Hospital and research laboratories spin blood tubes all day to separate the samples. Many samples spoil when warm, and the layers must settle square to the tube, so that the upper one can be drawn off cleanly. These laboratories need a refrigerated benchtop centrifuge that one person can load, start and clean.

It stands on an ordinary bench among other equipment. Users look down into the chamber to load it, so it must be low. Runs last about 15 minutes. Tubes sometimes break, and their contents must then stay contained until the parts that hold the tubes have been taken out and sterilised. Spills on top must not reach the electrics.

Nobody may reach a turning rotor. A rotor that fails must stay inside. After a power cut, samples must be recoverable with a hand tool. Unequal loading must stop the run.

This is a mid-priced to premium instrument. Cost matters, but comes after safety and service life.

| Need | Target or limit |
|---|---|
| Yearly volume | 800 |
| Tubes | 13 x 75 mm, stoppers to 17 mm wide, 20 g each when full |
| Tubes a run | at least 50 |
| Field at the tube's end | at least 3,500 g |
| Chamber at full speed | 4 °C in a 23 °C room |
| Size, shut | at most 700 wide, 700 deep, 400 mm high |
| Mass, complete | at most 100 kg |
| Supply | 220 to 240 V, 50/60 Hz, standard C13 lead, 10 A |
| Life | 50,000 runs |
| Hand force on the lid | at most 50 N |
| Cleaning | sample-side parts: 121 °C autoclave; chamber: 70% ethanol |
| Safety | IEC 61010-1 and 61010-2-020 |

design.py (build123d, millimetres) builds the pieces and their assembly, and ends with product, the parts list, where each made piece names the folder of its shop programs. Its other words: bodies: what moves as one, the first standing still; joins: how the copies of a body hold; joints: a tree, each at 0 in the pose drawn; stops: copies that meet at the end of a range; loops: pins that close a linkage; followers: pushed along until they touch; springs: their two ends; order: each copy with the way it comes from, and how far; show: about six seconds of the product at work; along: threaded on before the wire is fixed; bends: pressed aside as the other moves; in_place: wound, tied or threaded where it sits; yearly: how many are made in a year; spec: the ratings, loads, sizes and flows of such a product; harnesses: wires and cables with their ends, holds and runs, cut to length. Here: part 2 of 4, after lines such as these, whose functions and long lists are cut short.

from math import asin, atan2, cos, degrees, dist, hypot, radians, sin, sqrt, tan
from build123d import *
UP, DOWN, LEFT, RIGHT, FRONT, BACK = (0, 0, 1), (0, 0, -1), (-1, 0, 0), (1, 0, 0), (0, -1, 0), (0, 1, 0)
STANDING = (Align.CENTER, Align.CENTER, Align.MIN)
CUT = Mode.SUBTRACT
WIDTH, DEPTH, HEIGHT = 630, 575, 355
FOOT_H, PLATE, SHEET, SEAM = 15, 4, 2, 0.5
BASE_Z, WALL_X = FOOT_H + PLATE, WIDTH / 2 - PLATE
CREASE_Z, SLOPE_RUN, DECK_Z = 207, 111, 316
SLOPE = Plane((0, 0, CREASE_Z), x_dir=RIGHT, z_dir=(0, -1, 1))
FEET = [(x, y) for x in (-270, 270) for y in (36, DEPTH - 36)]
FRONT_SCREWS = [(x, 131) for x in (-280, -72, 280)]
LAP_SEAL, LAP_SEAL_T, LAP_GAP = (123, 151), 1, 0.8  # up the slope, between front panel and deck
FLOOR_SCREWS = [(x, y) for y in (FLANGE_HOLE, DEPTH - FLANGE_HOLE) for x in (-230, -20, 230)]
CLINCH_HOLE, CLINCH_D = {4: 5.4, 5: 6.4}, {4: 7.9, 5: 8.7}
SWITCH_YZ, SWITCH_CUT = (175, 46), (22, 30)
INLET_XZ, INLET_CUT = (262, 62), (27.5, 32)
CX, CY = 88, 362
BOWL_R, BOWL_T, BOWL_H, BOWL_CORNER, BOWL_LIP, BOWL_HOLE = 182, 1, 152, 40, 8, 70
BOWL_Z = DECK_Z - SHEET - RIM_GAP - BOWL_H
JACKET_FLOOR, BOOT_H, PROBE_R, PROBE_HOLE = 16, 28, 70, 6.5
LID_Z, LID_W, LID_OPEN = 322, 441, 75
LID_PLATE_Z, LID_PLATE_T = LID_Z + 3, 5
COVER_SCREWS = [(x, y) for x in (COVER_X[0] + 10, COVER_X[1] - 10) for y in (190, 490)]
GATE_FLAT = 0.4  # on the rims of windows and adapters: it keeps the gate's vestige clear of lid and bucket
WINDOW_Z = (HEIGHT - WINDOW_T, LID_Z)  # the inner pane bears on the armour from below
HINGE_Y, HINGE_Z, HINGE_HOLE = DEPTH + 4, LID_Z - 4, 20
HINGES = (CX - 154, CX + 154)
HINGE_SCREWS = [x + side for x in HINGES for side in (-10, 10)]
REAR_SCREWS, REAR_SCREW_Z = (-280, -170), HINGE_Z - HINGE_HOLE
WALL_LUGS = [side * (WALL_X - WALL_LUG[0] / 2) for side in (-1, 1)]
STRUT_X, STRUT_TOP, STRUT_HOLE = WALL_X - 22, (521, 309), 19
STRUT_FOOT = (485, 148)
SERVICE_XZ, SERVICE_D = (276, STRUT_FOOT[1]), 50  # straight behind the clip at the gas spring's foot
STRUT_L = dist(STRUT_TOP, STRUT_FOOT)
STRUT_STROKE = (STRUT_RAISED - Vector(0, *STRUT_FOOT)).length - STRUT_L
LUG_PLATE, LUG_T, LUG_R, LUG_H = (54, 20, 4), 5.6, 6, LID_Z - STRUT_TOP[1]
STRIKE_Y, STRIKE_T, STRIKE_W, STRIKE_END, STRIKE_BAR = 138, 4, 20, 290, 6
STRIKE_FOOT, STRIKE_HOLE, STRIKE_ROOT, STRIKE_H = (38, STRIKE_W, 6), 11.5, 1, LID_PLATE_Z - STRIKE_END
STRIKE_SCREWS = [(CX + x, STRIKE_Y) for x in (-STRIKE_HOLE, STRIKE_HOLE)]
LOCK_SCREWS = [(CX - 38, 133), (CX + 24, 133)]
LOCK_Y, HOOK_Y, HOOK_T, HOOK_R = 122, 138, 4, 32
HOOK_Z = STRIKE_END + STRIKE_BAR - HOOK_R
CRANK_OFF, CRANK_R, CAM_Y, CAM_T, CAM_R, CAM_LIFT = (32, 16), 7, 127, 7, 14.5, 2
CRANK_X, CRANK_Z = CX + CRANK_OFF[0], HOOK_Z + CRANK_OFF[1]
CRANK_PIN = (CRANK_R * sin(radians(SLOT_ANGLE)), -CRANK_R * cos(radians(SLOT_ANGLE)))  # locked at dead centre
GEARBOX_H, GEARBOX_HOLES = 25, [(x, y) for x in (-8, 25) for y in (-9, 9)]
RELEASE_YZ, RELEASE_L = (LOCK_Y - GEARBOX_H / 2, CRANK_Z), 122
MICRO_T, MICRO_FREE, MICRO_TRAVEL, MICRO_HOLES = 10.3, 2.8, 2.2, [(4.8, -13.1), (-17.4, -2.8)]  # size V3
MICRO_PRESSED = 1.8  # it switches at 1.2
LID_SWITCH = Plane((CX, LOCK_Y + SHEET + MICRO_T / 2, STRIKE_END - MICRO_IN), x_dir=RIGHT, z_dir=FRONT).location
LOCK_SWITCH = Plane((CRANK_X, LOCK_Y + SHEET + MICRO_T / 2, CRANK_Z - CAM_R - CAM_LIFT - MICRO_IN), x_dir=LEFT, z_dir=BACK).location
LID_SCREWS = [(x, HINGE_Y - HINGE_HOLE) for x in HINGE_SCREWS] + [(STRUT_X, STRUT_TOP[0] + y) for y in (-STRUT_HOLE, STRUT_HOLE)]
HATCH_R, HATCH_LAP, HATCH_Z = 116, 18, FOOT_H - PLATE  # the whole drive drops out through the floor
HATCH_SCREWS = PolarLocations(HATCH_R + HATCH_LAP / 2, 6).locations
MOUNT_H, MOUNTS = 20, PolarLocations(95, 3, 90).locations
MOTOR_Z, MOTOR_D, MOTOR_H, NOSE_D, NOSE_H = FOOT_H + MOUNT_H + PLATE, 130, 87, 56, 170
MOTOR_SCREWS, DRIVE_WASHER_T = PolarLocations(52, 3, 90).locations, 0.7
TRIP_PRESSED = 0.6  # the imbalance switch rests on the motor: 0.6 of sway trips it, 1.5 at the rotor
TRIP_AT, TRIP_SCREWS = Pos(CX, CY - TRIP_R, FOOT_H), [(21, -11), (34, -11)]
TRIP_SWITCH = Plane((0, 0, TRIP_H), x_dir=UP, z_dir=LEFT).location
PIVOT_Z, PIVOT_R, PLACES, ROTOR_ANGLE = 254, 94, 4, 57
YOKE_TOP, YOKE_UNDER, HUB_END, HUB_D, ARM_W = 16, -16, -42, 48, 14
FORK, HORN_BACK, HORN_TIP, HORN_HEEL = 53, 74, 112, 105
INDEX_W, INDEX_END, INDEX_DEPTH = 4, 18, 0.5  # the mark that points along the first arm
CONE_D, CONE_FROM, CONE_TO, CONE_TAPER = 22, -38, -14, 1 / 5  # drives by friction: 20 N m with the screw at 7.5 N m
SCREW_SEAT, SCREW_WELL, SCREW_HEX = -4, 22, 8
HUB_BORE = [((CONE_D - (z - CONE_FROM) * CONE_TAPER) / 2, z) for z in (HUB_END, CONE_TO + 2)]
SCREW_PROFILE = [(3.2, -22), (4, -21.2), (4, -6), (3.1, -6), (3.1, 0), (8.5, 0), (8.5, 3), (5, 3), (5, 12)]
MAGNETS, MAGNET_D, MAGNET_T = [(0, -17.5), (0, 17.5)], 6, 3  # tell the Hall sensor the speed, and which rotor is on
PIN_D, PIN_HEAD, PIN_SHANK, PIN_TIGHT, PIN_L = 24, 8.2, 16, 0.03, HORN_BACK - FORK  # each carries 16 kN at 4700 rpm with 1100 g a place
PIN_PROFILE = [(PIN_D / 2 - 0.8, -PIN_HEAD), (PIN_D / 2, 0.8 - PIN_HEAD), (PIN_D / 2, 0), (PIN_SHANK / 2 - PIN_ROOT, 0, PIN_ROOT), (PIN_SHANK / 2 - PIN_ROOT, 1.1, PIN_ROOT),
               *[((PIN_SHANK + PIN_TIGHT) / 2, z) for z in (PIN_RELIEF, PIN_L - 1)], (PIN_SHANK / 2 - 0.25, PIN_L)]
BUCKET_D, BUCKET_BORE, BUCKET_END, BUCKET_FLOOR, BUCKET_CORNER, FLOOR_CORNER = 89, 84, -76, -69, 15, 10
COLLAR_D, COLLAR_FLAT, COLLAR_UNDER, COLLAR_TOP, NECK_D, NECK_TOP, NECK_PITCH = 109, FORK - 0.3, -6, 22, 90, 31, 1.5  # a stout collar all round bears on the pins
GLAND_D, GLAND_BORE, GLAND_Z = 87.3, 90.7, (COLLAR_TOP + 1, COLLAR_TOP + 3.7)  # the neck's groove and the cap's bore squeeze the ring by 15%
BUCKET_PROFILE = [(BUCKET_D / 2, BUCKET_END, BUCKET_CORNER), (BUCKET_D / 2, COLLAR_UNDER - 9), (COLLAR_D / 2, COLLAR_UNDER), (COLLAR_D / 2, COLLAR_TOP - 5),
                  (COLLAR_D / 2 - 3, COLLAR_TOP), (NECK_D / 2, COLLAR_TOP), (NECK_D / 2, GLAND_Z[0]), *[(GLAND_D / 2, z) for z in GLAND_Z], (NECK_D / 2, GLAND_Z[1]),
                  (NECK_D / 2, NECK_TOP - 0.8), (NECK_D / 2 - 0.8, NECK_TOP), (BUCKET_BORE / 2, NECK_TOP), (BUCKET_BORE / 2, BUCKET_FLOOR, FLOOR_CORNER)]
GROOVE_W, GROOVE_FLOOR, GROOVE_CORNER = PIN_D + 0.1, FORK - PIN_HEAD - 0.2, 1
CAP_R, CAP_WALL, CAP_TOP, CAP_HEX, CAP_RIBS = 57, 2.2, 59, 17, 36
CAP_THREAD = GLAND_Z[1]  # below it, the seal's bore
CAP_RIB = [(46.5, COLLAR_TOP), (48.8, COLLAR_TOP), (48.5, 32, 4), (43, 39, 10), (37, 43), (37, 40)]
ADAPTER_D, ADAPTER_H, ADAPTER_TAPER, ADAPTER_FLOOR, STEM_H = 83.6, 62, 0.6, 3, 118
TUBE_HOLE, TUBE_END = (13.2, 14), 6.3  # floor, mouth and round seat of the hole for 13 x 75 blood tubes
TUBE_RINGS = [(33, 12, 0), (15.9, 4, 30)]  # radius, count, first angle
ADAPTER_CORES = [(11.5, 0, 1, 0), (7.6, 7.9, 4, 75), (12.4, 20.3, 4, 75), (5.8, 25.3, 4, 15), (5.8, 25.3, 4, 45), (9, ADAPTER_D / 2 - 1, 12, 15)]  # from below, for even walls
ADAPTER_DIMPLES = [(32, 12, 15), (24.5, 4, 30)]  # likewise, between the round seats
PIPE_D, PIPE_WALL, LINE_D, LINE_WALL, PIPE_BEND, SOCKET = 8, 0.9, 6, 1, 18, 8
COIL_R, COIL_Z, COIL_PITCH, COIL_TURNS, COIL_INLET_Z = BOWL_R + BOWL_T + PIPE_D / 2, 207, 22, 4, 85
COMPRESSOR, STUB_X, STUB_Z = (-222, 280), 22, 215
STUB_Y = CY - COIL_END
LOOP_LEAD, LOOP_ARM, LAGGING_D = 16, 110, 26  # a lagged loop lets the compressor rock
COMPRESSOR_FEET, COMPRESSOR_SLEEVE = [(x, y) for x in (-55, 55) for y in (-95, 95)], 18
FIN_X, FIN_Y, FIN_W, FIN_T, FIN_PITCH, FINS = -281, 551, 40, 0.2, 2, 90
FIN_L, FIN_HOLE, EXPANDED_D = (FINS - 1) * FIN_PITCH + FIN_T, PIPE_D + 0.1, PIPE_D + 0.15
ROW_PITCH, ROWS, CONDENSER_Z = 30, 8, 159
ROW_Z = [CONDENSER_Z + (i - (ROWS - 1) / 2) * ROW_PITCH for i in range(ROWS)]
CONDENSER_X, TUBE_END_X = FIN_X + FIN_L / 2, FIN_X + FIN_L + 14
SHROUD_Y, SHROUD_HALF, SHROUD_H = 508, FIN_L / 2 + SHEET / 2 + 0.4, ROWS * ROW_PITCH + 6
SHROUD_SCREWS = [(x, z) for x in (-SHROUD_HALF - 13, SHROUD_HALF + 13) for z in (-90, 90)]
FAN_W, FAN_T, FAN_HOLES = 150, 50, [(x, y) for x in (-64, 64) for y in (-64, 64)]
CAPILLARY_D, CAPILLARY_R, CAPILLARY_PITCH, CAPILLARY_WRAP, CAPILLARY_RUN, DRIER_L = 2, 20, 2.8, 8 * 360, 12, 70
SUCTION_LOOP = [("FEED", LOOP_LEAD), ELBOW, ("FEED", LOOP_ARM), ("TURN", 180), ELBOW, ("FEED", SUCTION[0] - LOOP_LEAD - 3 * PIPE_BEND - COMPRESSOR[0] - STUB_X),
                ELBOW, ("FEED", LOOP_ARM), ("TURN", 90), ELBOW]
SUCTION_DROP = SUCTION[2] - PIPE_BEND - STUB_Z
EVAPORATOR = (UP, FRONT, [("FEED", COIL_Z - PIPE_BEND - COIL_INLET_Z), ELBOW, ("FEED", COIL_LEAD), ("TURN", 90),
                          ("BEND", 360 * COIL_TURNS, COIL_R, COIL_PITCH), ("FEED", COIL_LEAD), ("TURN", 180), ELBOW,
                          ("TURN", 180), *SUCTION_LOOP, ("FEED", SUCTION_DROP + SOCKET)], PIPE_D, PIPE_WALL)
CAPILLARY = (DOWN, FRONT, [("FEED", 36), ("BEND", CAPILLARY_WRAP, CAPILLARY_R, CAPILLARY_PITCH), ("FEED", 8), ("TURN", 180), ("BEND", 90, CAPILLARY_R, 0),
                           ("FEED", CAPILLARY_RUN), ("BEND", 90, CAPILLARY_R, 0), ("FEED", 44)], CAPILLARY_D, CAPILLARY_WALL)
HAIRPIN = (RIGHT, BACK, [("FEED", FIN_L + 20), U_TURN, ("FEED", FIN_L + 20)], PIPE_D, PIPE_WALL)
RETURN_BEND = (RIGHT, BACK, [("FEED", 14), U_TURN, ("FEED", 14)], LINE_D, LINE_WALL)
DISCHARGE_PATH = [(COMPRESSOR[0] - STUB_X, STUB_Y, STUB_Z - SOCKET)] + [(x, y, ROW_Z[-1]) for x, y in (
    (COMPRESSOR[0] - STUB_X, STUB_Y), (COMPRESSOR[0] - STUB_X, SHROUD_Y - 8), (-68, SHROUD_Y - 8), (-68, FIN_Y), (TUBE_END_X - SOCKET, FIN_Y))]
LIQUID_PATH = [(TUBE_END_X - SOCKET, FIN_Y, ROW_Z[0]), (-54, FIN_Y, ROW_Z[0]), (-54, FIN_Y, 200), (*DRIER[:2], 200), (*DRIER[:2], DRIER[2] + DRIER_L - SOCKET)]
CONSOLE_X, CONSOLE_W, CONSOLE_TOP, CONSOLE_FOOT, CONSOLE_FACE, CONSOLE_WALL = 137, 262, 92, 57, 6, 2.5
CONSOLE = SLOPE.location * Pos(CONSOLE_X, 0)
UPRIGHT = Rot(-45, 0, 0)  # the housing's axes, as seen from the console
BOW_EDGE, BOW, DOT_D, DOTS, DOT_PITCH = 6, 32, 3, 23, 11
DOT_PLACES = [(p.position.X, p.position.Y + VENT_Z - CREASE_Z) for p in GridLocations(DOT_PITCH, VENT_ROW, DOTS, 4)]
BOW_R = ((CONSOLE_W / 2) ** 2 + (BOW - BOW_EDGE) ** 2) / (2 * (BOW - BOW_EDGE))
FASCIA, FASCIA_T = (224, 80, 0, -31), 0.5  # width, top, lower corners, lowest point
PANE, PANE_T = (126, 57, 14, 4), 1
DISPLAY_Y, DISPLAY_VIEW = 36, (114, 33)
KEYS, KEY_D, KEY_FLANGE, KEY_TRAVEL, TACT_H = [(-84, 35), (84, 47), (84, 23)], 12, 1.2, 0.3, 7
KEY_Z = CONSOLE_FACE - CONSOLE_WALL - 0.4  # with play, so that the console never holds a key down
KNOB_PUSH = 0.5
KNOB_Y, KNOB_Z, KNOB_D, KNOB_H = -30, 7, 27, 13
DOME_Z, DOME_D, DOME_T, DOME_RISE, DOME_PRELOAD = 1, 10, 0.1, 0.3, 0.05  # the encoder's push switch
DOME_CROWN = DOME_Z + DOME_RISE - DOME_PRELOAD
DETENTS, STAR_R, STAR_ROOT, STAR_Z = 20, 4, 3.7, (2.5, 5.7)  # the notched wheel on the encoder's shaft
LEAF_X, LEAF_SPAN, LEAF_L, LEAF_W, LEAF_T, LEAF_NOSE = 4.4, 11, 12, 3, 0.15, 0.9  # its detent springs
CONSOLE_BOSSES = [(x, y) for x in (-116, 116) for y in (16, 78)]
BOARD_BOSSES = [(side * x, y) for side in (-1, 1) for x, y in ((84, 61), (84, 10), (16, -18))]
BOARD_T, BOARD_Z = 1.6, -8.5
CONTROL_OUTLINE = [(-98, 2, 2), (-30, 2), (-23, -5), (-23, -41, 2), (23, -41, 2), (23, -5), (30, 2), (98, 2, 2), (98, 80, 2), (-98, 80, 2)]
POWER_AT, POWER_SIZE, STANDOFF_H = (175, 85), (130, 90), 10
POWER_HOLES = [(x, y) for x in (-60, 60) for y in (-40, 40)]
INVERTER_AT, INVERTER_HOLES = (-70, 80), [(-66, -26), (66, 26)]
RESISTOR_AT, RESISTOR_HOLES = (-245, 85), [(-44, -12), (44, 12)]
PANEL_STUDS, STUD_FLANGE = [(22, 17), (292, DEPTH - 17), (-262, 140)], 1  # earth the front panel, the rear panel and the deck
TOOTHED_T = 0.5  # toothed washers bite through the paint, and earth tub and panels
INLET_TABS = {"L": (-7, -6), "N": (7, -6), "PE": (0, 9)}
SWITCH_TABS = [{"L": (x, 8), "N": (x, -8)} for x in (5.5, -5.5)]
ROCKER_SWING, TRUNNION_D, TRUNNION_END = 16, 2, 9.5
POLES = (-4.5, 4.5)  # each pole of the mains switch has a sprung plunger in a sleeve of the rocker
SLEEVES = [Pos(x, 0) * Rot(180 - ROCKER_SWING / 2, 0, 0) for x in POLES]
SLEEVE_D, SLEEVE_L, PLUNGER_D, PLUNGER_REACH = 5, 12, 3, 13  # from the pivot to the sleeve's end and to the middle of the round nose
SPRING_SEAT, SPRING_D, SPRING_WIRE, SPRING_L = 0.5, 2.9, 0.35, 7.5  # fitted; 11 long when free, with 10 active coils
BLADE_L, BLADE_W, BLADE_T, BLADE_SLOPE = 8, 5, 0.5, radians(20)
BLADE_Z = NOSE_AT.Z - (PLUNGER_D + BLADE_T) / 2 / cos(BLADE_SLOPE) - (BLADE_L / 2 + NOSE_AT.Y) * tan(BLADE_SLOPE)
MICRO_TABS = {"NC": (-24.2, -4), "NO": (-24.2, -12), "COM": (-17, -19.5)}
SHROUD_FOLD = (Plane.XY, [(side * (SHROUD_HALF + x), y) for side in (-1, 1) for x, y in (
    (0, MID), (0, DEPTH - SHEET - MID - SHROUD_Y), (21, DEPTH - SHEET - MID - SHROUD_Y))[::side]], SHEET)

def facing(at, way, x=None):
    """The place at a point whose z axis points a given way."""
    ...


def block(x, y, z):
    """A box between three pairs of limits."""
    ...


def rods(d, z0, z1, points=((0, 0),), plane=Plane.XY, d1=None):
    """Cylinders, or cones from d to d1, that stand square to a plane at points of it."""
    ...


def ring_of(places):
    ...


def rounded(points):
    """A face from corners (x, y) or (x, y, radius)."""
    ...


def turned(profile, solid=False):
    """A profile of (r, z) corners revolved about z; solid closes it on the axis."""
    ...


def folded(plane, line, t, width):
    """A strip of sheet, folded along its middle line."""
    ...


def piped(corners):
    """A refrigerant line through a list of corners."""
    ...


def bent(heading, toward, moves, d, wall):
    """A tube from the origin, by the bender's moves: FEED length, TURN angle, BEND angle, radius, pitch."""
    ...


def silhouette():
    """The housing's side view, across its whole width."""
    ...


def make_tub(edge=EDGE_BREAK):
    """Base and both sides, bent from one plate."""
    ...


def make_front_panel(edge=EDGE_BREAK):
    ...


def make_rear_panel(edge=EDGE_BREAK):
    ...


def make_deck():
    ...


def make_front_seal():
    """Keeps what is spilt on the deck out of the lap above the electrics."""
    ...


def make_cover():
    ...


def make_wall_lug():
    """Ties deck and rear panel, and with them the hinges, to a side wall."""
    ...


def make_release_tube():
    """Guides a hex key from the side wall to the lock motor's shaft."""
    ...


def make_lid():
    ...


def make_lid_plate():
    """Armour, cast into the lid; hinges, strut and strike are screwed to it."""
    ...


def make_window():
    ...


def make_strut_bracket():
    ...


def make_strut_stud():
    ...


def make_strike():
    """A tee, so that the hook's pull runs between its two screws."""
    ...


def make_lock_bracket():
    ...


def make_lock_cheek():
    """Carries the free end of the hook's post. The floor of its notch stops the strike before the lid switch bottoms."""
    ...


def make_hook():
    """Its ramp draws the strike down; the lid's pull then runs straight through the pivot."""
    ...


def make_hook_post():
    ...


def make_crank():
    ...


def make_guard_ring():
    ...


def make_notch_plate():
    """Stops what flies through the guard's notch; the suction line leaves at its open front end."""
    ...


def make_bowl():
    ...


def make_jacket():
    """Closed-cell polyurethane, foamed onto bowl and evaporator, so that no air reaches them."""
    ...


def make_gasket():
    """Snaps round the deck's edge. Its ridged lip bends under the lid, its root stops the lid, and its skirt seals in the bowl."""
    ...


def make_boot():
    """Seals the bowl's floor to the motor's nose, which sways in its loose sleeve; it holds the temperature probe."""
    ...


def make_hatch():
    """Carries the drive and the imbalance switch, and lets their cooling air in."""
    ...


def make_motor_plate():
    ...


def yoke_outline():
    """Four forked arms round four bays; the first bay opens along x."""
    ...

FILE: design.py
def make_yoke():
    with BuildPart() as yoke:
        with BuildSketch(Plane.XY.offset(YOKE_UNDER)):
            add(yoke_outline())
        extrude(amount=YOKE_TOP - YOKE_UNDER)
        chamfer(yoke.edges().group_by(Axis.Z)[-1], 1)
        add(rods(HUB_D, HUB_END, YOKE_UNDER))
        add(turned([*HUB_BORE, (4.25, HUB_BORE[1][1]), (4.25, SCREW_SEAT), (SCREW_WELL / 2, SCREW_SEAT), (SCREW_WELL / 2, YOKE_TOP)], solid=True), mode=CUT)
        with BuildSketch(Pos(0, 0, YOKE_TOP) * Rot(0, 0, 180 / PLACES)):
            SlotCenterPoint((INDEX_END / 2, 0), (INDEX_END, 0), INDEX_W)
        extrude(amount=-INDEX_DEPTH, mode=CUT)
        with PolarLocations(0, PLACES):
            add(rods(PIN_SHANK, -HORN_BACK, HORN_BACK, [(PIVOT_R, 0)], Plane.XZ), mode=CUT)
        add(rods(MAGNET_D + 0.1, HUB_END, HUB_END + MAGNET_T, MAGNETS), mode=CUT)
    return yoke.part


def make_pivot_pin():
    return turned(PIN_PROFILE, solid=True)


def make_rotor_screw():
    with BuildPart() as screw:
        add(turned(SCREW_PROFILE[:-2], solid=True))
        with BuildSketch():
            RegularPolygon(SCREW_HEX / 2, 6, major_radius=False)
        extrude(amount=SCREW_PROFILE[-1][1])
    return screw.part


def make_bucket():
    with BuildPart() as groove:  # open below; its round end is centred on the pivot, a running fit on the greased pin
        with BuildSketch(Plane.XZ.offset(GROOVE_FLOOR)):
            with Locations((0, GROOVE_W / 2 - 30)):
                SlotOverall(60, GROOVE_W, rotation=90)
        extrude(amount=10)
        fillet(groove.edges().group_by(Axis.Y)[-1], GROOVE_CORNER)
    with BuildPart() as bucket:
        add(turned(BUCKET_PROFILE, solid=True))
        Box(2 * COLLAR_D, 2 * COLLAR_FLAT, 2 * COLLAR_D, mode=Mode.INTERSECT)
        with PolarLocations(0, 2):
            add(groove.part, mode=CUT)
    return bucket.part


def make_cap():
    """Its foot stops on the bucket's collar; its dome is centred on the pivot, and swings through the yoke."""
    skirt, foot = GLAND_BORE / 2 + CAP_WALL, COLLAR_TOP
    with BuildPart() as cap:
        Sphere(CAP_R)
        add(turned([(skirt + 0.2, foot), (skirt - 0.6, CAP_TOP)], solid=True), mode=Mode.INTERSECT)
        with BuildSketch(Plane.XY.offset(CAP_TOP - 6)):
            RegularPolygon(CAP_HEX / 2, 6, major_radius=False)
        extrude(amount=6, taper=2)
        with BuildPart(mode=Mode.PRIVATE) as rib:
            extrude(Plane.XZ * rounded(CAP_RIB), 1, both=True)
            extrude(Plane.YZ * rounded([(-0.8, foot), (0.8, foot), (0.45, 45), (-0.45, 45)]), CAP_R, mode=Mode.INTERSECT)
        with PolarLocations(0, CAP_RIBS):
            add(rib.part)
        with BuildPart(mode=CUT):
            Sphere(CAP_R - CAP_WALL)
            add(rods(NECK_D, foot, CAP_TOP), mode=Mode.INTERSECT)
            add(turned([(GLAND_BORE / 2 + 0.5, foot), (GLAND_BORE / 2, foot + 1), (GLAND_BORE / 2 - 0.03, CAP_THREAD)], solid=True))
            add(rods(CAP_HEX - 4, CAP_TOP - 10, CAP_TOP - CAP_WALL, d1=CAP_HEX - 5))
    return cap.part


def make_adapter():
    with BuildPart() as adapter:
        add(turned([(ADAPTER_D / 2 - ADAPTER_TAPER, 0, FLOOR_CORNER), (ADAPTER_D / 2, ADAPTER_H), (2.8, ADAPTER_H, 1), (2, STEM_H, 1)], solid=True))
        split(bisect_by=Plane((ADAPTER_D / 2 - GATE_FLAT, 0, ADAPTER_H), z_dir=(ADAPTER_H, 0, -ADAPTER_TAPER)), keep=Keep.BOTTOM)
        well = turned([(TUBE_HOLE[0] / 2, ADAPTER_FLOOR, TUBE_END), (TUBE_HOLE[1] / 2, ADAPTER_H - 0.6), (TUBE_HOLE[1] / 2 + 0.6, ADAPTER_H)], solid=True)
        for ring in TUBE_RINGS:
            with PolarLocations(*ring):
                add(well, mode=CUT)
        for d, *ring in ADAPTER_CORES:
            add(rods(d, 0, ADAPTER_H - ADAPTER_FLOOR, ring_of(PolarLocations(*ring)), d1=d - 1.1), mode=CUT)
        for ring in ADAPTER_DIMPLES:
            add(rods(4.6, 0, 5, ring_of(PolarLocations(*ring)), d1=2), mode=CUT)
    return adapter.part


# ---- Refrigeration

def make_evaporator():
    """Rises from the capillary, winds round the bowl and drops into the compressor."""
    return bent(*EVAPORATOR)


def make_capillary():
    return bent(*CAPILLARY)


def make_hairpin():
    """It slides into the fins, and its legs are then expanded into their collars and flared for the braze."""
    bore, legs = sqrt(EXPANDED_D ** 2 - 4 * PIPE_WALL * (PIPE_D - PIPE_WALL)), [(0, 0), (ROW_PITCH, 0)]
    with BuildPart() as hairpin:
        add(bent(*HAIRPIN))
        for d, expanded, mode in ((PIPE_D, EXPANDED_D, Mode.ADD), (PIPE_D - 2 * PIPE_WALL, bore, CUT)):
            add(rods(expanded, TUBE_END_X - FIN_X - FIN_L, TUBE_END_X - FIN_X, legs, Plane.YZ) + rods(d + 2, 0, 2, legs, Plane.YZ, d1=d), mode=mode)
    return hairpin.part


def make_return_bend():
    return bent(*RETURN_BEND)


def make_discharge_pipe():
    return piped(DISCHARGE_PATH)


def make_liquid_pipe():
    return piped(LIQUID_PATH)


def make_fins():
    rows = [(0, z - CONDENSER_Z) for z in ROW_Z]
    with BuildPart() as fins:
        with Locations([(0, 0, i * FIN_PITCH) for i in range(FINS)]):
            Box(FIN_W, ROWS * ROW_PITCH, FIN_T, align=STANDING)
        add(rods(FIN_HOLE + 2 * FIN_T, 0, FIN_L, rows))
        add(rods(FIN_HOLE, 0, FIN_L, rows), mode=CUT)
    return fins.part


def make_shroud():
    """Carries the condenser's tubes, and the fan far enough off for its air to spread over all the fins."""
    with BuildPart() as shroud:
        add(folded(*SHROUD_FOLD, SHROUD_H))
        add(rods(FAN_W - 8, -SHEET, 0, plane=Plane.XZ) + rods(CLINCH_HOLE[4], -DEPTH, 0, FAN_HOLES + SHROUD_SCREWS, Plane.XZ), mode=CUT)
        add(rods(PIPE_D + 0.2, -FIN_L, FIN_L, [(FIN_Y - SHROUD_Y, z - CONDENSER_Z) for z in ROW_Z], Plane.YZ), mode=CUT)
    return shroud.part


def make_baffle():
    """Closes the shroud above and below, so that all the fan's air crosses the fins and leaves."""
    with BuildPart() as baffle:
        Box(2 * SHROUD_HALF + SHEET, DEPTH - SHEET - SHROUD_Y, PANE_T, align=(Align.CENTER, Align.MIN, Align.MIN))
    return baffle.part


# ---- Console

def shield(width, top, side, low, grow=0):
    """A field with straight top and sides and a bowed lower edge."""
    x = width / 2 + grow
    with BuildSketch() as field:
        with BuildLine():
            Polyline((x, side - grow), (x, top + grow), (-x, top + grow), (-x, side - grow))
            ThreePointArc((-x, side - grow), (0, low - grow), (x, side - grow))
        make_face()
        fillet(field.vertices(), 2 + grow)
    return field.face()


def console_form(inset=0):
    """The console's outside, or its room inside: a flat slope that runs into a bowed apron."""
    with BuildPart() as form:
        with BuildSketch(Plane.XY.offset(CONSOLE_FACE - inset)):
            with Locations((0, CONSOLE_TOP - inset - 150)):
                RectangleRounded(CONSOLE_W - 2 - 2 * inset, 300, 4 - inset)
        extrude(amount=-140, taper=-1)
        add(UPRIGHT * rods(2 * (BOW_R - inset), -300, 300, [(0, BOW_R - BOW)])[0], mode=Mode.INTERSECT)
        if inset:  # the inside corners, round the slope and down the apron
            corners = form.edges().filter_by(GeomType.ELLIPSE).group_by(Axis.Z)[1] + form.edges().group_by(Axis.Z)[-1]
            fillet(corners, CONSOLE_WALL / 2)
    return form.part


def console_openings():
    under = CONSOLE_FACE - CONSOLE_WALL
    view = Pos(0, DISPLAY_Y) * block(*[(-size / 2, size / 2) for size in DISPLAY_VIEW], (under, CONSOLE_FACE))
    return [view, *rods(KEY_D + 0.5, under, CONSOLE_FACE, KEYS), *rods(7.6, under, CONSOLE_FACE, [(0, KNOB_Y)])]


def console_shell():
    under = CONSOLE_FACE - CONSOLE_WALL
    with BuildPart() as console:
        add(console_form())
        add(console_form(CONSOLE_WALL), mode=CUT)
        add(CONSOLE.inverse() * silhouette(), mode=CUT)
        split(bisect_by=Plane(UPRIGHT).offset(CONSOLE_FOOT - CREASE_Z))
        extrude(Pos(0, 0, CONSOLE_FACE) * shield(*FASCIA, 0.3), FASCIA_T, dir=DOWN, mode=CUT)
        add(console_openings(), mode=CUT)
        for z, points in ((-SHEET, CONSOLE_BOSSES), (BOARD_Z, BOARD_BOSSES)):
            add(rods(6, z, under, points, d1=6.3))
            add(rods(2.4, z, under + 0.7, points, d1=2.15), mode=CUT)
    return console.part


def make_console():
    return console_shell() - [UPRIGHT * dot for dot in rods(DOT_D, 0, 2 * BOW, DOT_PLACES, Plane.XZ)]


def make_console_floor():
    """Keeps fingers out of the apron from below."""
    with BuildPart() as floor:
        with BuildSketch():
            with Locations((0, BOW_R - BOW)):
                Circle(BOW_R - CONSOLE_WALL)
            with Locations((0, -SEAM)):
                Rectangle(CONSOLE_W - 2 * CONSOLE_WALL, BOW, align=(Align.CENTER, Align.MAX), mode=Mode.INTERSECT)
        extrude(amount=PANE_T)
    return floor.part


def make_fascia():
    """The wipe-clean foil round display and keys."""
    with BuildPart() as fascia:
        with BuildSketch():
            add(shield(*FASCIA))
            add(shield(*PANE, 0.2), mode=CUT)
            with Locations(*KEYS, (0, KNOB_Y)):
                Circle(KEY_D / 2 + 0.5, mode=CUT)
        extrude(amount=FASCIA_T)
    return fascia.part


def make_pane():
    with BuildPart() as pane:
        extrude(shield(*PANE), PANE_T, dir=UP)
    return pane.part


def make_key():
    """Its flange lies under the console; its stem stands on the switch."""
    r, stem = KEY_D / 2, BOARD_Z + TACT_H - KEY_Z
    return turned([(1.2, stem), (1.4, 3.6), (r - 1.5, 3.6), (r - 1.3, -KEY_FLANGE), (r + 1.5, -KEY_FLANGE), (r + 1.45, 0), (r, 0), (r - 0.1, 5.1, 1.5)], solid=True)


def make_knob():
    r, roof = KNOB_D / 2, KNOB_H - 2
    with BuildPart() as knob:
        add(turned([(4.4, 2), (4.6, roof, 0.7), (r - 2.5, roof, 1), (r - 2, 0), (r, 0), (r - 0.5, KNOB_H, 1.5)], solid=True))
        add(rods(5, 0, KNOB_H, ring_of(PolarLocations(r + 2.1, 16, 11)), d1=6), mode=CUT)
        with BuildSketch(Plane.XY.offset(2)):  # takes the encoder's 6 mm shaft with its flat
            Circle(3.14)
            split(bisect_by=Plane.XZ.offset(-1.64))
        extrude(amount=roof - 2, taper=0.55, mode=CUT)
        add(rods(0.8, 4, roof, [(x * side, y) for x, y in ((1.5, 1.8), (2.1, -2.55)) for side in (-1, 1)], d1=0.92))  # crush ribs
    return knob.part


def make_control_board():
    with BuildPart() as board:
        extrude(rounded(CONTROL_OUTLINE), BOARD_T)
        add(rods(3.2, 0, BOARD_T, BOARD_BOSSES) + rods(2.6, 0, BOARD_T, [(0, KNOB_Y + y) for y in (-5.6, 5.6)]), mode=CUT)
    return board.part


def make_power_board():
    with BuildPart() as board:
        Box(*POWER_SIZE, BOARD_T, align=STANDING)
        add(rods(3.2, 0, BOARD_T, POWER_HOLES), mode=CUT)
    return board.part


# ---- Bought units

def make_motor():
    with BuildPart() as motor:
        add(turned([(MOTOR_D / 2, 0), (MOTOR_D / 2, MOTOR_H, 6), (NOSE_D / 2, MOTOR_H), (NOSE_D / 2, NOSE_H, 3)], solid=True))
        add(block((-52, -18), (-72, -30), (26, 70)))  # terminal box
        add(rods(CONE_D + 0.1, 20, NOSE_H) + rods(6, 0, 14, ring_of(MOTOR_SCREWS)), mode=CUT)
    return motor.part


def make_motor_shaft():
    tip = CONE_D - (CONE_TO - CONE_FROM) * CONE_TAPER
    return turned([(CONE_D / 2, MOTOR_Z + 20 - PIVOT_Z), (CONE_D / 2, CONE_FROM), (tip / 2, CONE_TO), (4, CONE_TO), (4, CONE_TO - 18)], solid=True)


def make_mount():
    return turned([(3, 6), (3, 0), (12.5, 0), (12.5, MOUNT_H), (3, MOUNT_H), (3, MOUNT_H - 6)], solid=True)


def make_foot():
    return turned([(12.6, -FOOT_H, 2), (15, 0), (4, 0), (4, 20)], solid=True)


def make_compressor():
    y, top = STUB_Y - COMPRESSOR[1], STUB_Z - BASE_Z
    with BuildPart() as compressor:
        with BuildSketch(Plane.XY.offset(14)):
            SlotOverall(195, 150, rotation=90)
        extrude(amount=156)
        fillet(compressor.edges().filter_by(Plane.XY), 45)
        add(block((-66, 66), (-106, 106), (12, 15)))
        add(rods(20, 0, COMPRESSOR_SLEEVE, COMPRESSOR_FEET))  # sleeved grommets
        add(rods(6.6, 0, COMPRESSOR_SLEEVE, COMPRESSOR_FEET), mode=CUT)
        add(block((-28, 28), (-118, -85), (65, 115)))  # starter and terminals
        add(rods(LINE_D, 130, top, [(0, -20)]))  # charging tube, pinched shut
        for x, d in ((STUB_X, PIPE_D), (-STUB_X, LINE_D)):
            add(rods(d + 2, 130, top, [(x, y)]))
            add(rods(d + 0.2, top - SOCKET, top, [(x, y)]) + rods(d - 2, 140, top, [(x, y)]), mode=CUT)
    return compressor.part


def make_drier():
    a, b = CAPILLARY_D / 2 + 0.1, LINE_D / 2 + 0.1
    return turned([(a, 0), (2.5, 0), (2.5, 6), (9.5, 14), (9.5, DRIER_L - 14), (4, DRIER_L - 6), (4, DRIER_L), (b, DRIER_L), (b, 12), (a, 12)])


def make_reducer():
    bore, spigot = CAPILLARY_D / 2 + 0.1, PIPE_D / 2 - PIPE_WALL - 0.1
    return turned([(bore, -4), (PIPE_D / 2, -4), (PIPE_D / 2, 0), (spigot, 0), (spigot, 6), (bore, 6)])


def make_suction_lagging():
    return bent(LEFT, FRONT, [*SUCTION_LOOP, ("FEED", SUCTION_DROP)], LAGGING_D, (LAGGING_D - PIPE_D) / 2)


def make_inlet_lagging():
    length = BOWL_Z - BOWL_T - JACKET_FLOOR - COIL_INLET_Z + 4
    return make_ring(PIPE_D - 0.3, LAGGING_D, length) - block((0, LAGGING_D), (-0.1, 0.1), (0, length))


def make_fan_frame():
    with BuildPart() as frame:
        with BuildSketch(Plane.XY, Plane.XY.offset(FAN_T - 4)):
            RectangleRounded(FAN_W, FAN_W, 8)
        extrude(amount=4)
        add(rods(FAN_W - 2, 0, FAN_T))
        add(rods(FAN_W - 6, 0, FAN_T) + rods(4.5, 0, 4, FAN_HOLES) + rods(10, FAN_T - 4, FAN_T, FAN_HOLES), mode=CUT)
        with PolarLocations(0, 2, angular_range=180):
            Box(FAN_W - 4, 6, 4, align=STANDING)
        add(turned([(28, 0), (28, 10), (4, 10), (4, 40)], solid=True))
    return frame.part


def make_fan_wheel():
    with BuildPart() as wheel:
        add(turned([(4.05, 40), (4.05, 10.5), (28, 10.5), (28, 46, 4)], solid=True))
        with Locations((0, 0, 28)), PolarLocations(45, 5):
            Box(46, 38, 1.5, rotation=(40, 0, 0))
    return wheel.part


def hinge_leaf(knuckles):
    """A leaf along -y, with its knuckles on the x axis."""
    with BuildPart() as leaf:
        add(block((-20, 20), (-30, 0), (1, 4)))
        add(rods(10, -20, 20, plane=Plane.YZ), mode=CUT)
        for x in knuckles:
            add([block((x - 3.9, x + 3.9), (-6, 0), (1, 4)), *rods(8, x - 3.9, x + 3.9, plane=Plane.YZ)])
        with Locations([facing((x, -HINGE_HOLE, 1), DOWN) for x in (-10, 10)]):
            CounterSinkHole(5.5 / 2, 11.2 / 2, 3, counter_sink_angle=90)
    return leaf.part


def make_hinge_fixed():
    return hinge_leaf((-16, 0, 16)) + rods(4, -19, 19, plane=Plane.YZ)


def make_hinge_leaf():
    return hinge_leaf((-8, 8)) - rods(4.1, -20, 20, plane=Plane.YZ)


def make_strut_tube():
    with BuildPart() as tube:
        add([block((-6, 6), (-6, 6), (0, 18)), *rods(12, -6, 6, plane=Plane.YZ)])  # clevis
        add([block((-3, 3), (-6, 6), (-6, 12)), *rods(6.1, -6, 6, plane=Plane.YZ)], mode=CUT)
        add(turned([(5, 18), (5, 26), (7.5, 26, 1), (7.5, 140, 1), (3.05, 140), (3.05, 134), (6, 134), (6, 44)], solid=True))
    return tube.part


def make_strut_rod():
    piston = 134 - STRUT_STROKE
    with BuildPart() as rod:
        add(turned([(5.95, piston - 6), (5.95, piston), (3, piston), (3, STRUT_L - 8), (2.5, STRUT_L - 4)], solid=True))
        add(rods(12, -3, 3, [(0, STRUT_L)], Plane.YZ))
        add(rods(6.1, -3, 3, [(0, STRUT_L)], Plane.YZ), mode=CUT)
    return rod.part


def make_clevis_pin():
    return turned([(4.5, -1.5), (4.5, 0), (3, 0), (3, 12.25), (2.5, 12.25), (2.5, 13), (3, 13), (3, 15)], solid=True)


def make_lock_motor():
    with BuildPart() as motor:
        add(block((-14.5, 31.5), (-16, 16), (0, GEARBOX_H)))
        add(rods(24.4, 31.5, 62.5, [(0, GEARBOX_H / 2)], Plane.YZ) + rods(7, 62.5, 69, [(0, GEARBOX_H / 2)], Plane.YZ))
        with BuildSketch(Plane.YZ.offset(69)):  # socket for the release key, in the worm shaft's end
            with Locations((0, GEARBOX_H / 2)):
                RegularPolygon(2, 6, major_radius=False)
        extrude(amount=-5, mode=CUT)
        add(rods(3, 0, 5, GEARBOX_HOLES) + rods(6.05, 0, 20), mode=CUT)
    return motor.part


def make_lock_shaft():
    return rods(5.97, -12, 20)[0] - block((-3, 3), (2.5, 3), (-12, -2))


def make_microswitch():
    with BuildPart() as case:
        add([block((-20.2, 7.6), (-15.9, 0), (-MICRO_T / 2, MICRO_T / 2)), block((-13.5, -13), (MICRO_TABS["COM"][1], -15), (-2.4, 2.4))])
        add([block((x - 4, x + 4), (y - 0.25, y + 0.25), (-2.4, 2.4)) for x, y in MICRO_TABS.values()])
        add(rods(3.1, -6, 6, MICRO_HOLES) + rods(3.1, 0, 3 + MICRO_TRAVEL, plane=Plane.XZ), mode=CUT)
    return case.part


def make_microswitch_plunger():
    return Rot(-90, 0, 0) * turned([(1.5, -3), (1.5, MICRO_FREE, 0.5)], solid=True)


def make_tact_switch():
    return block((-3, 3), (-3, 3), (0, 3.6)) - rods(3.6, 1.5, 4)


def make_tact_plunger():
    return rods(3.5, 1.5 + KEY_TRAVEL, TACT_H)[0]


def make_encoder():
    ledge = LEAF_X + LEAF_T / 2
    with BuildPart() as case:
        add([block((-6, 6), (-6.6, 6.6), (0, 6.5)), *rods(7, 6.5, 13.5)])
        add(rods(6.05, DOME_Z, 13.5) + rods(DOME_D + 0.1, DOME_Z, STAR_Z[1]) + rods(DOME_D - 0.4, DOME_CROWN - KNOB_PUSH, DOME_Z), mode=CUT)
        for x, y in ((5.2, LEAF_SPAN / 2), (ledge, LEAF_L / 2 + 0.05)):  # room for the leaves to bend, and seats for their ends
            add(block((-x, x), (-y, y), STAR_Z), mode=CUT)
    return case.part


def make_encoder_shaft():
    """Its tip preloads the dome, which holds its notched wheel up against the case's roof."""
    with BuildPart() as shaft:
        with BuildSketch(Plane.XY.offset(STAR_Z[0])):
            Polygon(*[Vector(r, 0).rotate(Axis.Z, 180 / DETENTS * i) for i, r in enumerate((STAR_ROOT, STAR_R) * DETENTS)], align=None)
        extrude(amount=STAR_Z[1] - STAR_Z[0])
        add(rods(2, DOME_CROWN + DOME_T, STAR_Z[0]) + rods(6, STAR_Z[1], 26.5))
        add(block((-3, 3), (1.5, 3), (16.5, 27)), mode=CUT)
    return shaft.part


def make_snap_dome():
    """Its rim stands on a ledge, and its middle snaps through onto the encoder's floor; it is drawn unloaded."""
    with BuildPart() as dome:
        with BuildSketch(Plane.XZ):
            with BuildLine():
                under = TangentArc((0, DOME_RISE), (DOME_D / 2, 0), tangent=(1, 0))
                over = TangentArc((0, DOME_RISE + DOME_T), (DOME_D / 2, DOME_T), tangent=(1, 0))
                Line(under @ 0, over @ 0)
                Line(under @ 1, over @ 1)
            make_face()
        revolve()
    return dome.part


def make_detent_spring():
    """A leaf, seated at both ends, whose nose presses into the notches; it is drawn unloaded."""
    return folded(Plane.XY, [(0, -LEAF_L / 2), (0, -LEAF_NOSE), (-LEAF_NOSE, 0), (0, LEAF_NOSE), (0, LEAF_L / 2)], LEAF_T, LEAF_W)


def make_display():
    return block((-64, 64), (-21, 21), (0, 11.5)) - block((-58, 58), (-17, 17), (11, 12))


def snap_in(size, rim, depth, wall, tabs):
    """The case of a unit that snaps into a panel, whose face is z = 0."""
    x, y = size[0] / 2 - 0.1, size[1] / 2 - 0.1
    with BuildPart() as case:
        add([block((-x, x), (-y, y), (-depth, 0)), block((-x - 2, x + 2), (-y - 2, y + 2), (0, rim))])
        barbs = rounded([(-y - 0.6, -wall), (-y, -wall - 4), (y, -wall - 4), (y + 0.6, -wall)])
        extrude(Plane.YZ * barbs, 4, both=True)
        with Locations([(*tab, -depth - 4) for tab in tabs]):
            Box(6.3, 0.8, 8)
    return case.part

def make_mains_switch():
    """Each pole has a chamber, whose ends stop the rocker's sleeve."""
    stop, floor = -spot(SLEEVES[0], 0, SLEEVE_D / 2, SLEEVE_L)[1], BLADE_Z - BLADE_T / 2 * cos(BLADE_SLOPE)
    with BuildPart() as case:
        add(snap_in(SWITCH_CUT, 2.5, 24, PLATE, [tab for pole in SWITCH_TABS for tab in pole.values()]))
        add(block((-8, 8), (-12, 12), (-6, 3)), mode=CUT)
        add(rods(TRUNNION_D + 0.1, -TRUNNION_END - 0.1, TRUNNION_END + 0.1, plane=Plane.YZ), mode=CUT)
        with Locations([(x, 0, floor) for x in POLES]):
            Box(SLEEVE_D + 0.4, 2 * stop, -floor, align=STANDING, mode=CUT)
    return case.part


def make_rocker():
    with BuildPart() as rocker:
        extrude(Plane.YZ * rounded([(-10.5, -1), (10.5, -1), (10.5, 4, 1), (0, 5.5), (-10.5, 9, 1)]), 7.95, both=True)
        add(rods(TRUNNION_D, -TRUNNION_END, TRUNNION_END, plane=Plane.YZ))
        with Locations(SLEEVES):
            Cylinder(SLEEVE_D / 2, SLEEVE_L, align=STANDING)
            add(rods(PLUNGER_D + 0.1, SPRING_SEAT, SLEEVE_L), mode=CUT)
    return rocker.part


def make_rocker_plunger():
    with BuildPart() as plunger:
        add(rods(PLUNGER_D, SPRING_SEAT + SPRING_L, PLUNGER_REACH))
        with Locations((0, 0, PLUNGER_REACH)):
            Sphere(PLUNGER_D / 2)
    return plunger.part


def make_rocker_spring():
    return make_ring(SPRING_D - 2 * SPRING_WIRE, SPRING_D, SPRING_L)


def make_contact_blade():
    """The plunger snaps over its ridge, and then holds the rocker on that side."""
    return folded(Plane.YZ, [(-BLADE_L / 2, 0), (0, BLADE_L / 2 * tan(BLADE_SLOPE)), (BLADE_L / 2, 0)], BLADE_T, BLADE_W)


def make_inlet():
    """IEC 60320 C14, with a fuse drawer under the socket."""
    pins = [(-7, 3), (7, 3), (0, 7)]
    with BuildPart() as inlet:
        add(snap_in(INLET_CUT, 3, 24, SHEET, INLET_TABS.values()))
        extrude(Pos(0, 5, 3) * rounded([(-12, -8), (12, -8), (12, 3), (7, 8), (-7, 8), (-12, 3)]), -18, mode=CUT)
        add(block((-11, 11), (-14, -6), (2, 3)), mode=CUT)
        with Locations([(*pin, -15) for pin in pins]):
            Box(2, 4, 14, align=STANDING)
    return inlet.part


def make_inverter():
    with BuildPart() as inverter:
        Box(143, 72, 3, align=STANDING)
        Box(120, 72, 138, align=STANDING)
        with Locations((0, 0, 20)), GridLocations(0, 8, 1, 8):  # its finned sink
            Box(120, 5, 30, mode=CUT)
        add(rods(4.5, 0, 3, INVERTER_HOLES), mode=CUT)
    return inverter.part


def make_brake_resistor():
    return block((-50, 50), (-20, 20), (0, 3)) + block((-37, 37), (-20, 20), (3, 22)) - rods(4.5, 0, 3, RESISTOR_HOLES)


def make_probe():
    return turned([(2.5, -8), (2.5, -2), (3, 0), (2.5, 0), (2.5, 2.5), (3.5, 2.5), (3.5, 3.5), (2, 3.5), (2, 8, 1)], solid=True)


def make_tie_mount():
    return block((-9.5, 9.5), (-9.5, 9.5), (0, 1.5)) + block((-5, 5), (-5, 5), (1.5, 5)) - block((-2.5, 2.5), (-5, 5), (1.5, 3.5))


def make_hole_plug(d, barb):
    r = d / 2
    return turned([(r - 0.4, -5), (r + barb, -SHEET - 0.3), (r - 0.1, -SHEET), (r - 0.1, 0), (r + 1.5, 0), (r + 1.5, 1.2, 1)], solid=True)


def make_screw_cap():
    return turned([(3.88, 3.1), (3.88, 0), (5.5, 0), (5.5, 4, 2.5)], solid=True)


# ---- Fasteners

def make_pan_screw(d, length):
    """ISO 7045, and tapping screws with the same head."""
    head, high = {2.9: (5.5, 2.4), 3: (5.6, 2.4), 4: (8, 3.1), 5: (9.5, 3.7)}[d]
    with BuildPart() as screw:
        add(turned([(d / 2, -length), (d / 2, 0), (head / 2, 0), (head / 2, high, 0.55 * high)], solid=True))
        with Locations((0, 0, high)), PolarLocations(0, 2, angular_range=180):
            Box(d, d / 5, high, mode=CUT)
    return screw.part


def socket_screw(profile, key):
    with BuildPart() as screw:
        add(turned(profile, solid=True))
        with BuildSketch(Plane.XY.offset(profile[-1][1])):
            RegularPolygon(key / 2, 6, major_radius=False)
        extrude(amount=-0.6 * key, mode=CUT)
    return screw.part


def make_cap_screw(length):
    return socket_screw([(3, -length), (3, 0), (5, 0), (5, 6)], 5)


def make_sunk_screw():
    return socket_screw([(2.5, -12), (2.5, -3.1), (5.6, 0)], 3)


def make_set_screw():
    return socket_screw([(1.5, -8), (1.5, 0)], 1.5)


def make_nut(d, flats, high):
    with BuildPart() as nut:
        with BuildSketch():
            RegularPolygon(flats / 2, 6, major_radius=False)
            Circle(d / 2, mode=CUT)
        extrude(amount=high)
    return nut.part


def make_lock_nut(d):
    """ISO 10511, with its nylon ring."""
    flats, metal, high = {3: (5.5, 2.4, 4), 6: (10, 5.2, 7), 8: (13, 6.8, 9.2)}[d]
    return make_nut(d, flats, metal) + make_ring(d, 0.9 * flats, high)


def make_standoff():
    return make_nut(3, 5.5, STANDOFF_H) + rods(3, -6, 3)


def make_clinch_nut(d):
    return turned([(d / 2, -0.9), (CLINCH_HOLE[d] / 2, -0.9), (CLINCH_HOLE[d] / 2, 0), (CLINCH_D[d] / 2, 0), (CLINCH_D[d] / 2, 2), (d / 2, 2)])


def make_weld_stud():
    return turned([(2.75, 0), (2.75, STUD_FLANGE), (2, STUD_FLANGE), (2, 10)], solid=True)


def make_insert():
    return turned([(2, -8), (2.5, -8), (2.5, 0), (2, 0)])


def make_ring(bore, d, high):
    """Washers, and the band of a clamp."""
    return turned([(bore / 2, 0), (d / 2, 0), (d / 2, high), (bore / 2, high)])


def make_e_clip():
    return make_ring(5, 11, 0.7) - block((0, 6), (-2.05, 2.05), (0, 1))


# ---- Places

AXIS = Pos(CX, CY)
MOUNT_SEATS = [AXIS * p * facing((0, 0, z), side) for z, side in ((HATCH_Z, DOWN), (MOTOR_Z, UP)) for p in MOUNTS]
MOTOR_SEATS = [AXIS * p * facing((0, 0, MOTOR_Z - PLATE), DOWN) for p in MOTOR_SCREWS]
ROTOR = Pos(CX, CY, PIVOT_Z) * Rot(0, 0, ROTOR_ANGLE)
BAYS = [ROTOR * bay for bay in PolarLocations(PIVOT_R, PLACES)]
PINS = [bay * facing((0, side * FORK, 0), (0, side, 0)) for bay in BAYS for side in (-1, 1)]
STRUT = facing((STRUT_X, *STRUT_TOP), Vector(0, *STRUT_FOOT) - Vector(0, *STRUT_TOP), RIGHT)
LOCK_MOTOR = facing((CRANK_X, LOCK_Y, CRANK_Z), FRONT, RIGHT)
SWITCHES = [LID_SWITCH, LOCK_SWITCH, TRIP_AT * TRIP_SWITCH]
SWITCH_SCREWS = [s * facing((*p, side * MICRO_T / 2), (0, 0, side)) for s, side in zip(SWITCHES, (-1, 1, 1)) for p in MICRO_HOLES]
MAINS_SWITCH = facing((WIDTH / 2, *SWITCH_YZ), RIGHT, BACK)
TOGGLES = {n: MAINS_SWITCH * sleeve for n, sleeve in enumerate(SLEEVES, 1)}
INLET = facing((INLET_XZ[0], DEPTH, INLET_XZ[1]), BACK, LEFT)
STUDS = [facing((*p, z), side) for p, z, side in zip(PANEL_STUDS, (BASE_Z + SHEET, BASE_Z + SHEET, DECK_Z - SHEET), (UP, UP, DOWN))]
SHROUD = Pos(CONDENSER_X, SHROUD_Y, CONDENSER_Z)
SHROUD_NUTS = [SHROUD * facing((x, y, z), side) for points, y, side in ((FAN_HOLES, SHEET, BACK), (SHROUD_SCREWS, DEPTH - 2 * SHEET - SHROUD_Y, FRONT)) for x, z in points]
FAN = SHROUD * Plane.XZ.location
OUT, IN = tuple(SLOPE.z_dir), tuple(-SLOPE.z_dir)


def spot(place, *point):
    return tuple((place * Pos(*point)).position)


def way(place, *direction):
    return tuple(Vector(spot(place, *direction)) - place.position)


def copies(piece, places):
    return [place * piece for place in places]


if __name__ == "__main__":
    key = make_key()
    assembly = Compound(children=[
        Location() * make_tub(),  # Tub-1
        AXIS * Pos(0, 0, BASE_Z) * make_guard_ring(),  # Guard ring-1
        AXIS * Pos(0, 0, BASE_Z) * make_notch_plate(),  # Notch plate-1
        facing((WALL_X, *STRUT_FOOT), LEFT) * make_strut_stud(),  # Strut stud-1
        facing((WIDTH / 2, *RELEASE_YZ), LEFT) * make_release_tube(),  # Release tube-1
        facing((WIDTH / 2, *RELEASE_YZ), RIGHT) * make_hole_plug(8, 0.15),  # Release plug-1
        facing((SERVICE_XZ[0], DEPTH, SERVICE_XZ[1]), BACK) * make_hole_plug(SERVICE_D, 0.4),  # Service plug-1
        *copies(make_foot(), [Pos(*p, FOOT_H) for p in FEET]),  # Foot
        *copies(make_lock_nut(8), [Pos(*p, BASE_Z) for p in FEET]),  # Foot nut
        *copies(make_wall_lug(), [facing((x, DEPTH - 2 * SHEET, REAR_SCREW_Z), FRONT, RIGHT) for x in WALL_LUGS]),  # Wall lug
        *copies(make_pan_screw(5, 10), [facing((x, DEPTH, REAR_SCREW_Z), BACK) for x in WALL_LUGS]),  # Lug screw
        Location() * make_front_panel(),  # Front panel-1
        Location() * make_rear_panel(),  # Rear panel-1
        Location() * make_deck(),  # Deck-1
        SLOPE.location * Pos(0, 0, -SHEET - LAP_GAP) * make_front_seal(),  # Front seal-1
        Location() * make_cover(),  # Cover-1
        *copies(make_insert(), [facing((*p, DECK_Z), DOWN) for p in COVER_SCREWS]),  # Cover insert
        *copies(make_pan_screw(4, 8), [facing((*p, DECK_Z - SHEET), DOWN) for p in COVER_SCREWS]),  # Cover screw
        *copies(make_clinch_nut(4), [Pos(*p, BASE_Z + SHEET) for p in FLOOR_SCREWS] + [SLOPE.location * facing((*p, -2 * SHEET - LAP_GAP), DOWN) for p in FRONT_SCREWS] + SHROUD_NUTS),  # Clinch nut M4
        *copies(make_clinch_nut(5), [facing((x, DEPTH - 2 * SHEET, REAR_SCREW_Z), FRONT) for x in (*HINGE_SCREWS, *REAR_SCREWS)] + [facing((*p, DECK_Z - 3 * SHEET), DOWN) for p in LOCK_SCREWS]),  # Clinch nut M5
        *copies(make_pan_screw(4, 12), [facing((*p, FOOT_H - TOOTHED_T), DOWN) for p in FLOOR_SCREWS]),  # Floor screw
        *copies(make_pan_screw(4, 8), [SLOPE.location * Pos(*p) for p in FRONT_SCREWS]),  # Front screw
        *copies(make_screw_cap(), [SLOPE.location * Pos(*p) for p in FRONT_SCREWS]),  # Cover cap
        *copies(make_pan_screw(5, 8), [facing((x, DEPTH, REAR_SCREW_Z), BACK) for x in REAR_SCREWS]),  # Deck screw

        Location() * make_lid(),  # Lid-1
        Pos(0, 0, LID_PLATE_Z) * make_lid_plate(),  # Lid plate-1
        *copies(make_window(), [AXIS * Pos(0, 0, z) for z in WINDOW_Z]),  # Window
        *copies(make_hinge_fixed(), [Pos(x, HINGE_Y, HINGE_Z) * Rot(90, 0, 0) for x in HINGES]),  # Hinge base
        *copies(make_hinge_leaf(), [Pos(x, HINGE_Y, HINGE_Z) for x in HINGES]),  # Hinge leaf
        *copies(make_sunk_screw(), [facing((*p, LID_Z - t), DOWN) for p, t in zip(LID_SCREWS, [3] * 4 + [LUG_PLATE[2]] * 2)] + [facing((x, DEPTH + 3, REAR_SCREW_Z), BACK) for x in HINGE_SCREWS]),  # Sunk screw
        facing((STRUT_X, STRUT_TOP[0], LID_Z), DOWN, BACK) * make_strut_bracket(),  # Strut bracket-1
        STRUT * make_strut_tube(),  # Gas spring tube-1
        STRUT * make_strut_rod(),  # Gas spring rod-1
        facing((STRUT_X - 6, *STRUT_TOP), RIGHT) * make_clevis_pin(),  # Clevis pin-1
        *copies(make_e_clip(), [facing((WALL_X - 25.28, *STRUT_FOOT), LEFT, FRONT), facing((STRUT_X + 6.28, *STRUT_TOP), RIGHT, FRONT)]),  # E-clip

        facing((CX, STRIKE_Y, LID_PLATE_Z), DOWN, LEFT) * make_strike(),  # Strike-1
        *copies(make_sunk_screw(), [facing((*p, LID_PLATE_Z - STRIKE_FOOT[2]), DOWN) for p in STRIKE_SCREWS]),  # Strike screw
        Location() * make_lock_bracket(),  # Lock bracket-1
        Location() * make_lock_cheek(),  # Lock cheek-1
        *copies(make_pan_screw(5, 10), [Pos(*p, DECK_Z) for p in LOCK_SCREWS]),  # Lock screw
        LOCK_MOTOR * make_lock_motor(),  # Lock motor-1
        LOCK_MOTOR * make_lock_shaft(),  # Lock motor shaft-1
        *copies(make_pan_screw(3, 6), [LOCK_MOTOR * facing((*p, -SHEET), DOWN) for p in GEARBOX_HOLES]),  # Gearbox screw
        facing((CRANK_X, CAM_Y + CAM_T, CRANK_Z), FRONT, RIGHT) * make_crank(),  # Crank-1
        facing((CRANK_X + CRANK_PIN[0], CAM_Y + 0.5, CRANK_Z + CRANK_PIN[1]), BACK) * rods(4, 0, 14)[0],  # Crank pin-1
        Pos(CRANK_X, CAM_Y + CAM_T / 2, CRANK_Z + 10.5) * make_set_screw(),  # Set screw-1
        facing((CX, LOCK_Y + SHEET, HOOK_Z), BACK) * make_hook_post(),  # Hook post-1
        facing((CX, LOCK_Y, HOOK_Z), FRONT) * make_lock_nut(6),  # Post nut-1
        facing((CX, HOOK_Y + HOOK_T, HOOK_Z), FRONT, RIGHT) * make_hook(),  # Hook-1
        *copies(make_microswitch(), SWITCHES),  # Microswitch
        *copies(make_microswitch_plunger(), [s * Pos(0, -pressed) for s, pressed in zip(SWITCHES, (MICRO_PRESSED, MICRO_PRESSED, TRIP_PRESSED))]),  # Microswitch plunger
        *copies(make_pan_screw(3, 20), SWITCH_SCREWS),  # Switch screw
        *copies(make_lock_nut(3), [screw * facing((0, 0, -MICRO_T - SHEET), DOWN) for screw in SWITCH_SCREWS]),  # Switch nut

        AXIS * Pos(0, 0, BOWL_Z) * make_bowl(),  # Bowl-1
        AXIS * Pos(0, 0, BOWL_Z) * make_jacket(),  # Insulation-1
        AXIS * Pos(0, 0, DECK_Z) * make_gasket(),  # Gasket-1
        AXIS * Pos(0, 0, BOWL_Z) * make_boot(),  # Boot-1
        AXIS * Pos(0, 0, BOWL_Z + BOOT_H - 9) * make_ring(NOSE_D + 4, NOSE_D + 5.2, 7),  # Boot clamp-1
        AXIS * Pos(0, -PROBE_R, BOWL_Z) * make_probe(),  # Temperature probe-1
        AXIS * Pos(0, 0, HATCH_Z) * make_hatch(),  # Drive hatch-1
        *copies(make_pan_screw(5, 10), [AXIS * p * facing((0, 0, HATCH_Z), DOWN) for p in HATCH_SCREWS]),  # Hatch screw
        *copies(make_mount(), [AXIS * p * Pos(0, 0, FOOT_H) for p in MOUNTS]),  # Rubber mount
        AXIS * Pos(0, 0, MOTOR_Z - PLATE) * make_motor_plate(),  # Motor plate-1
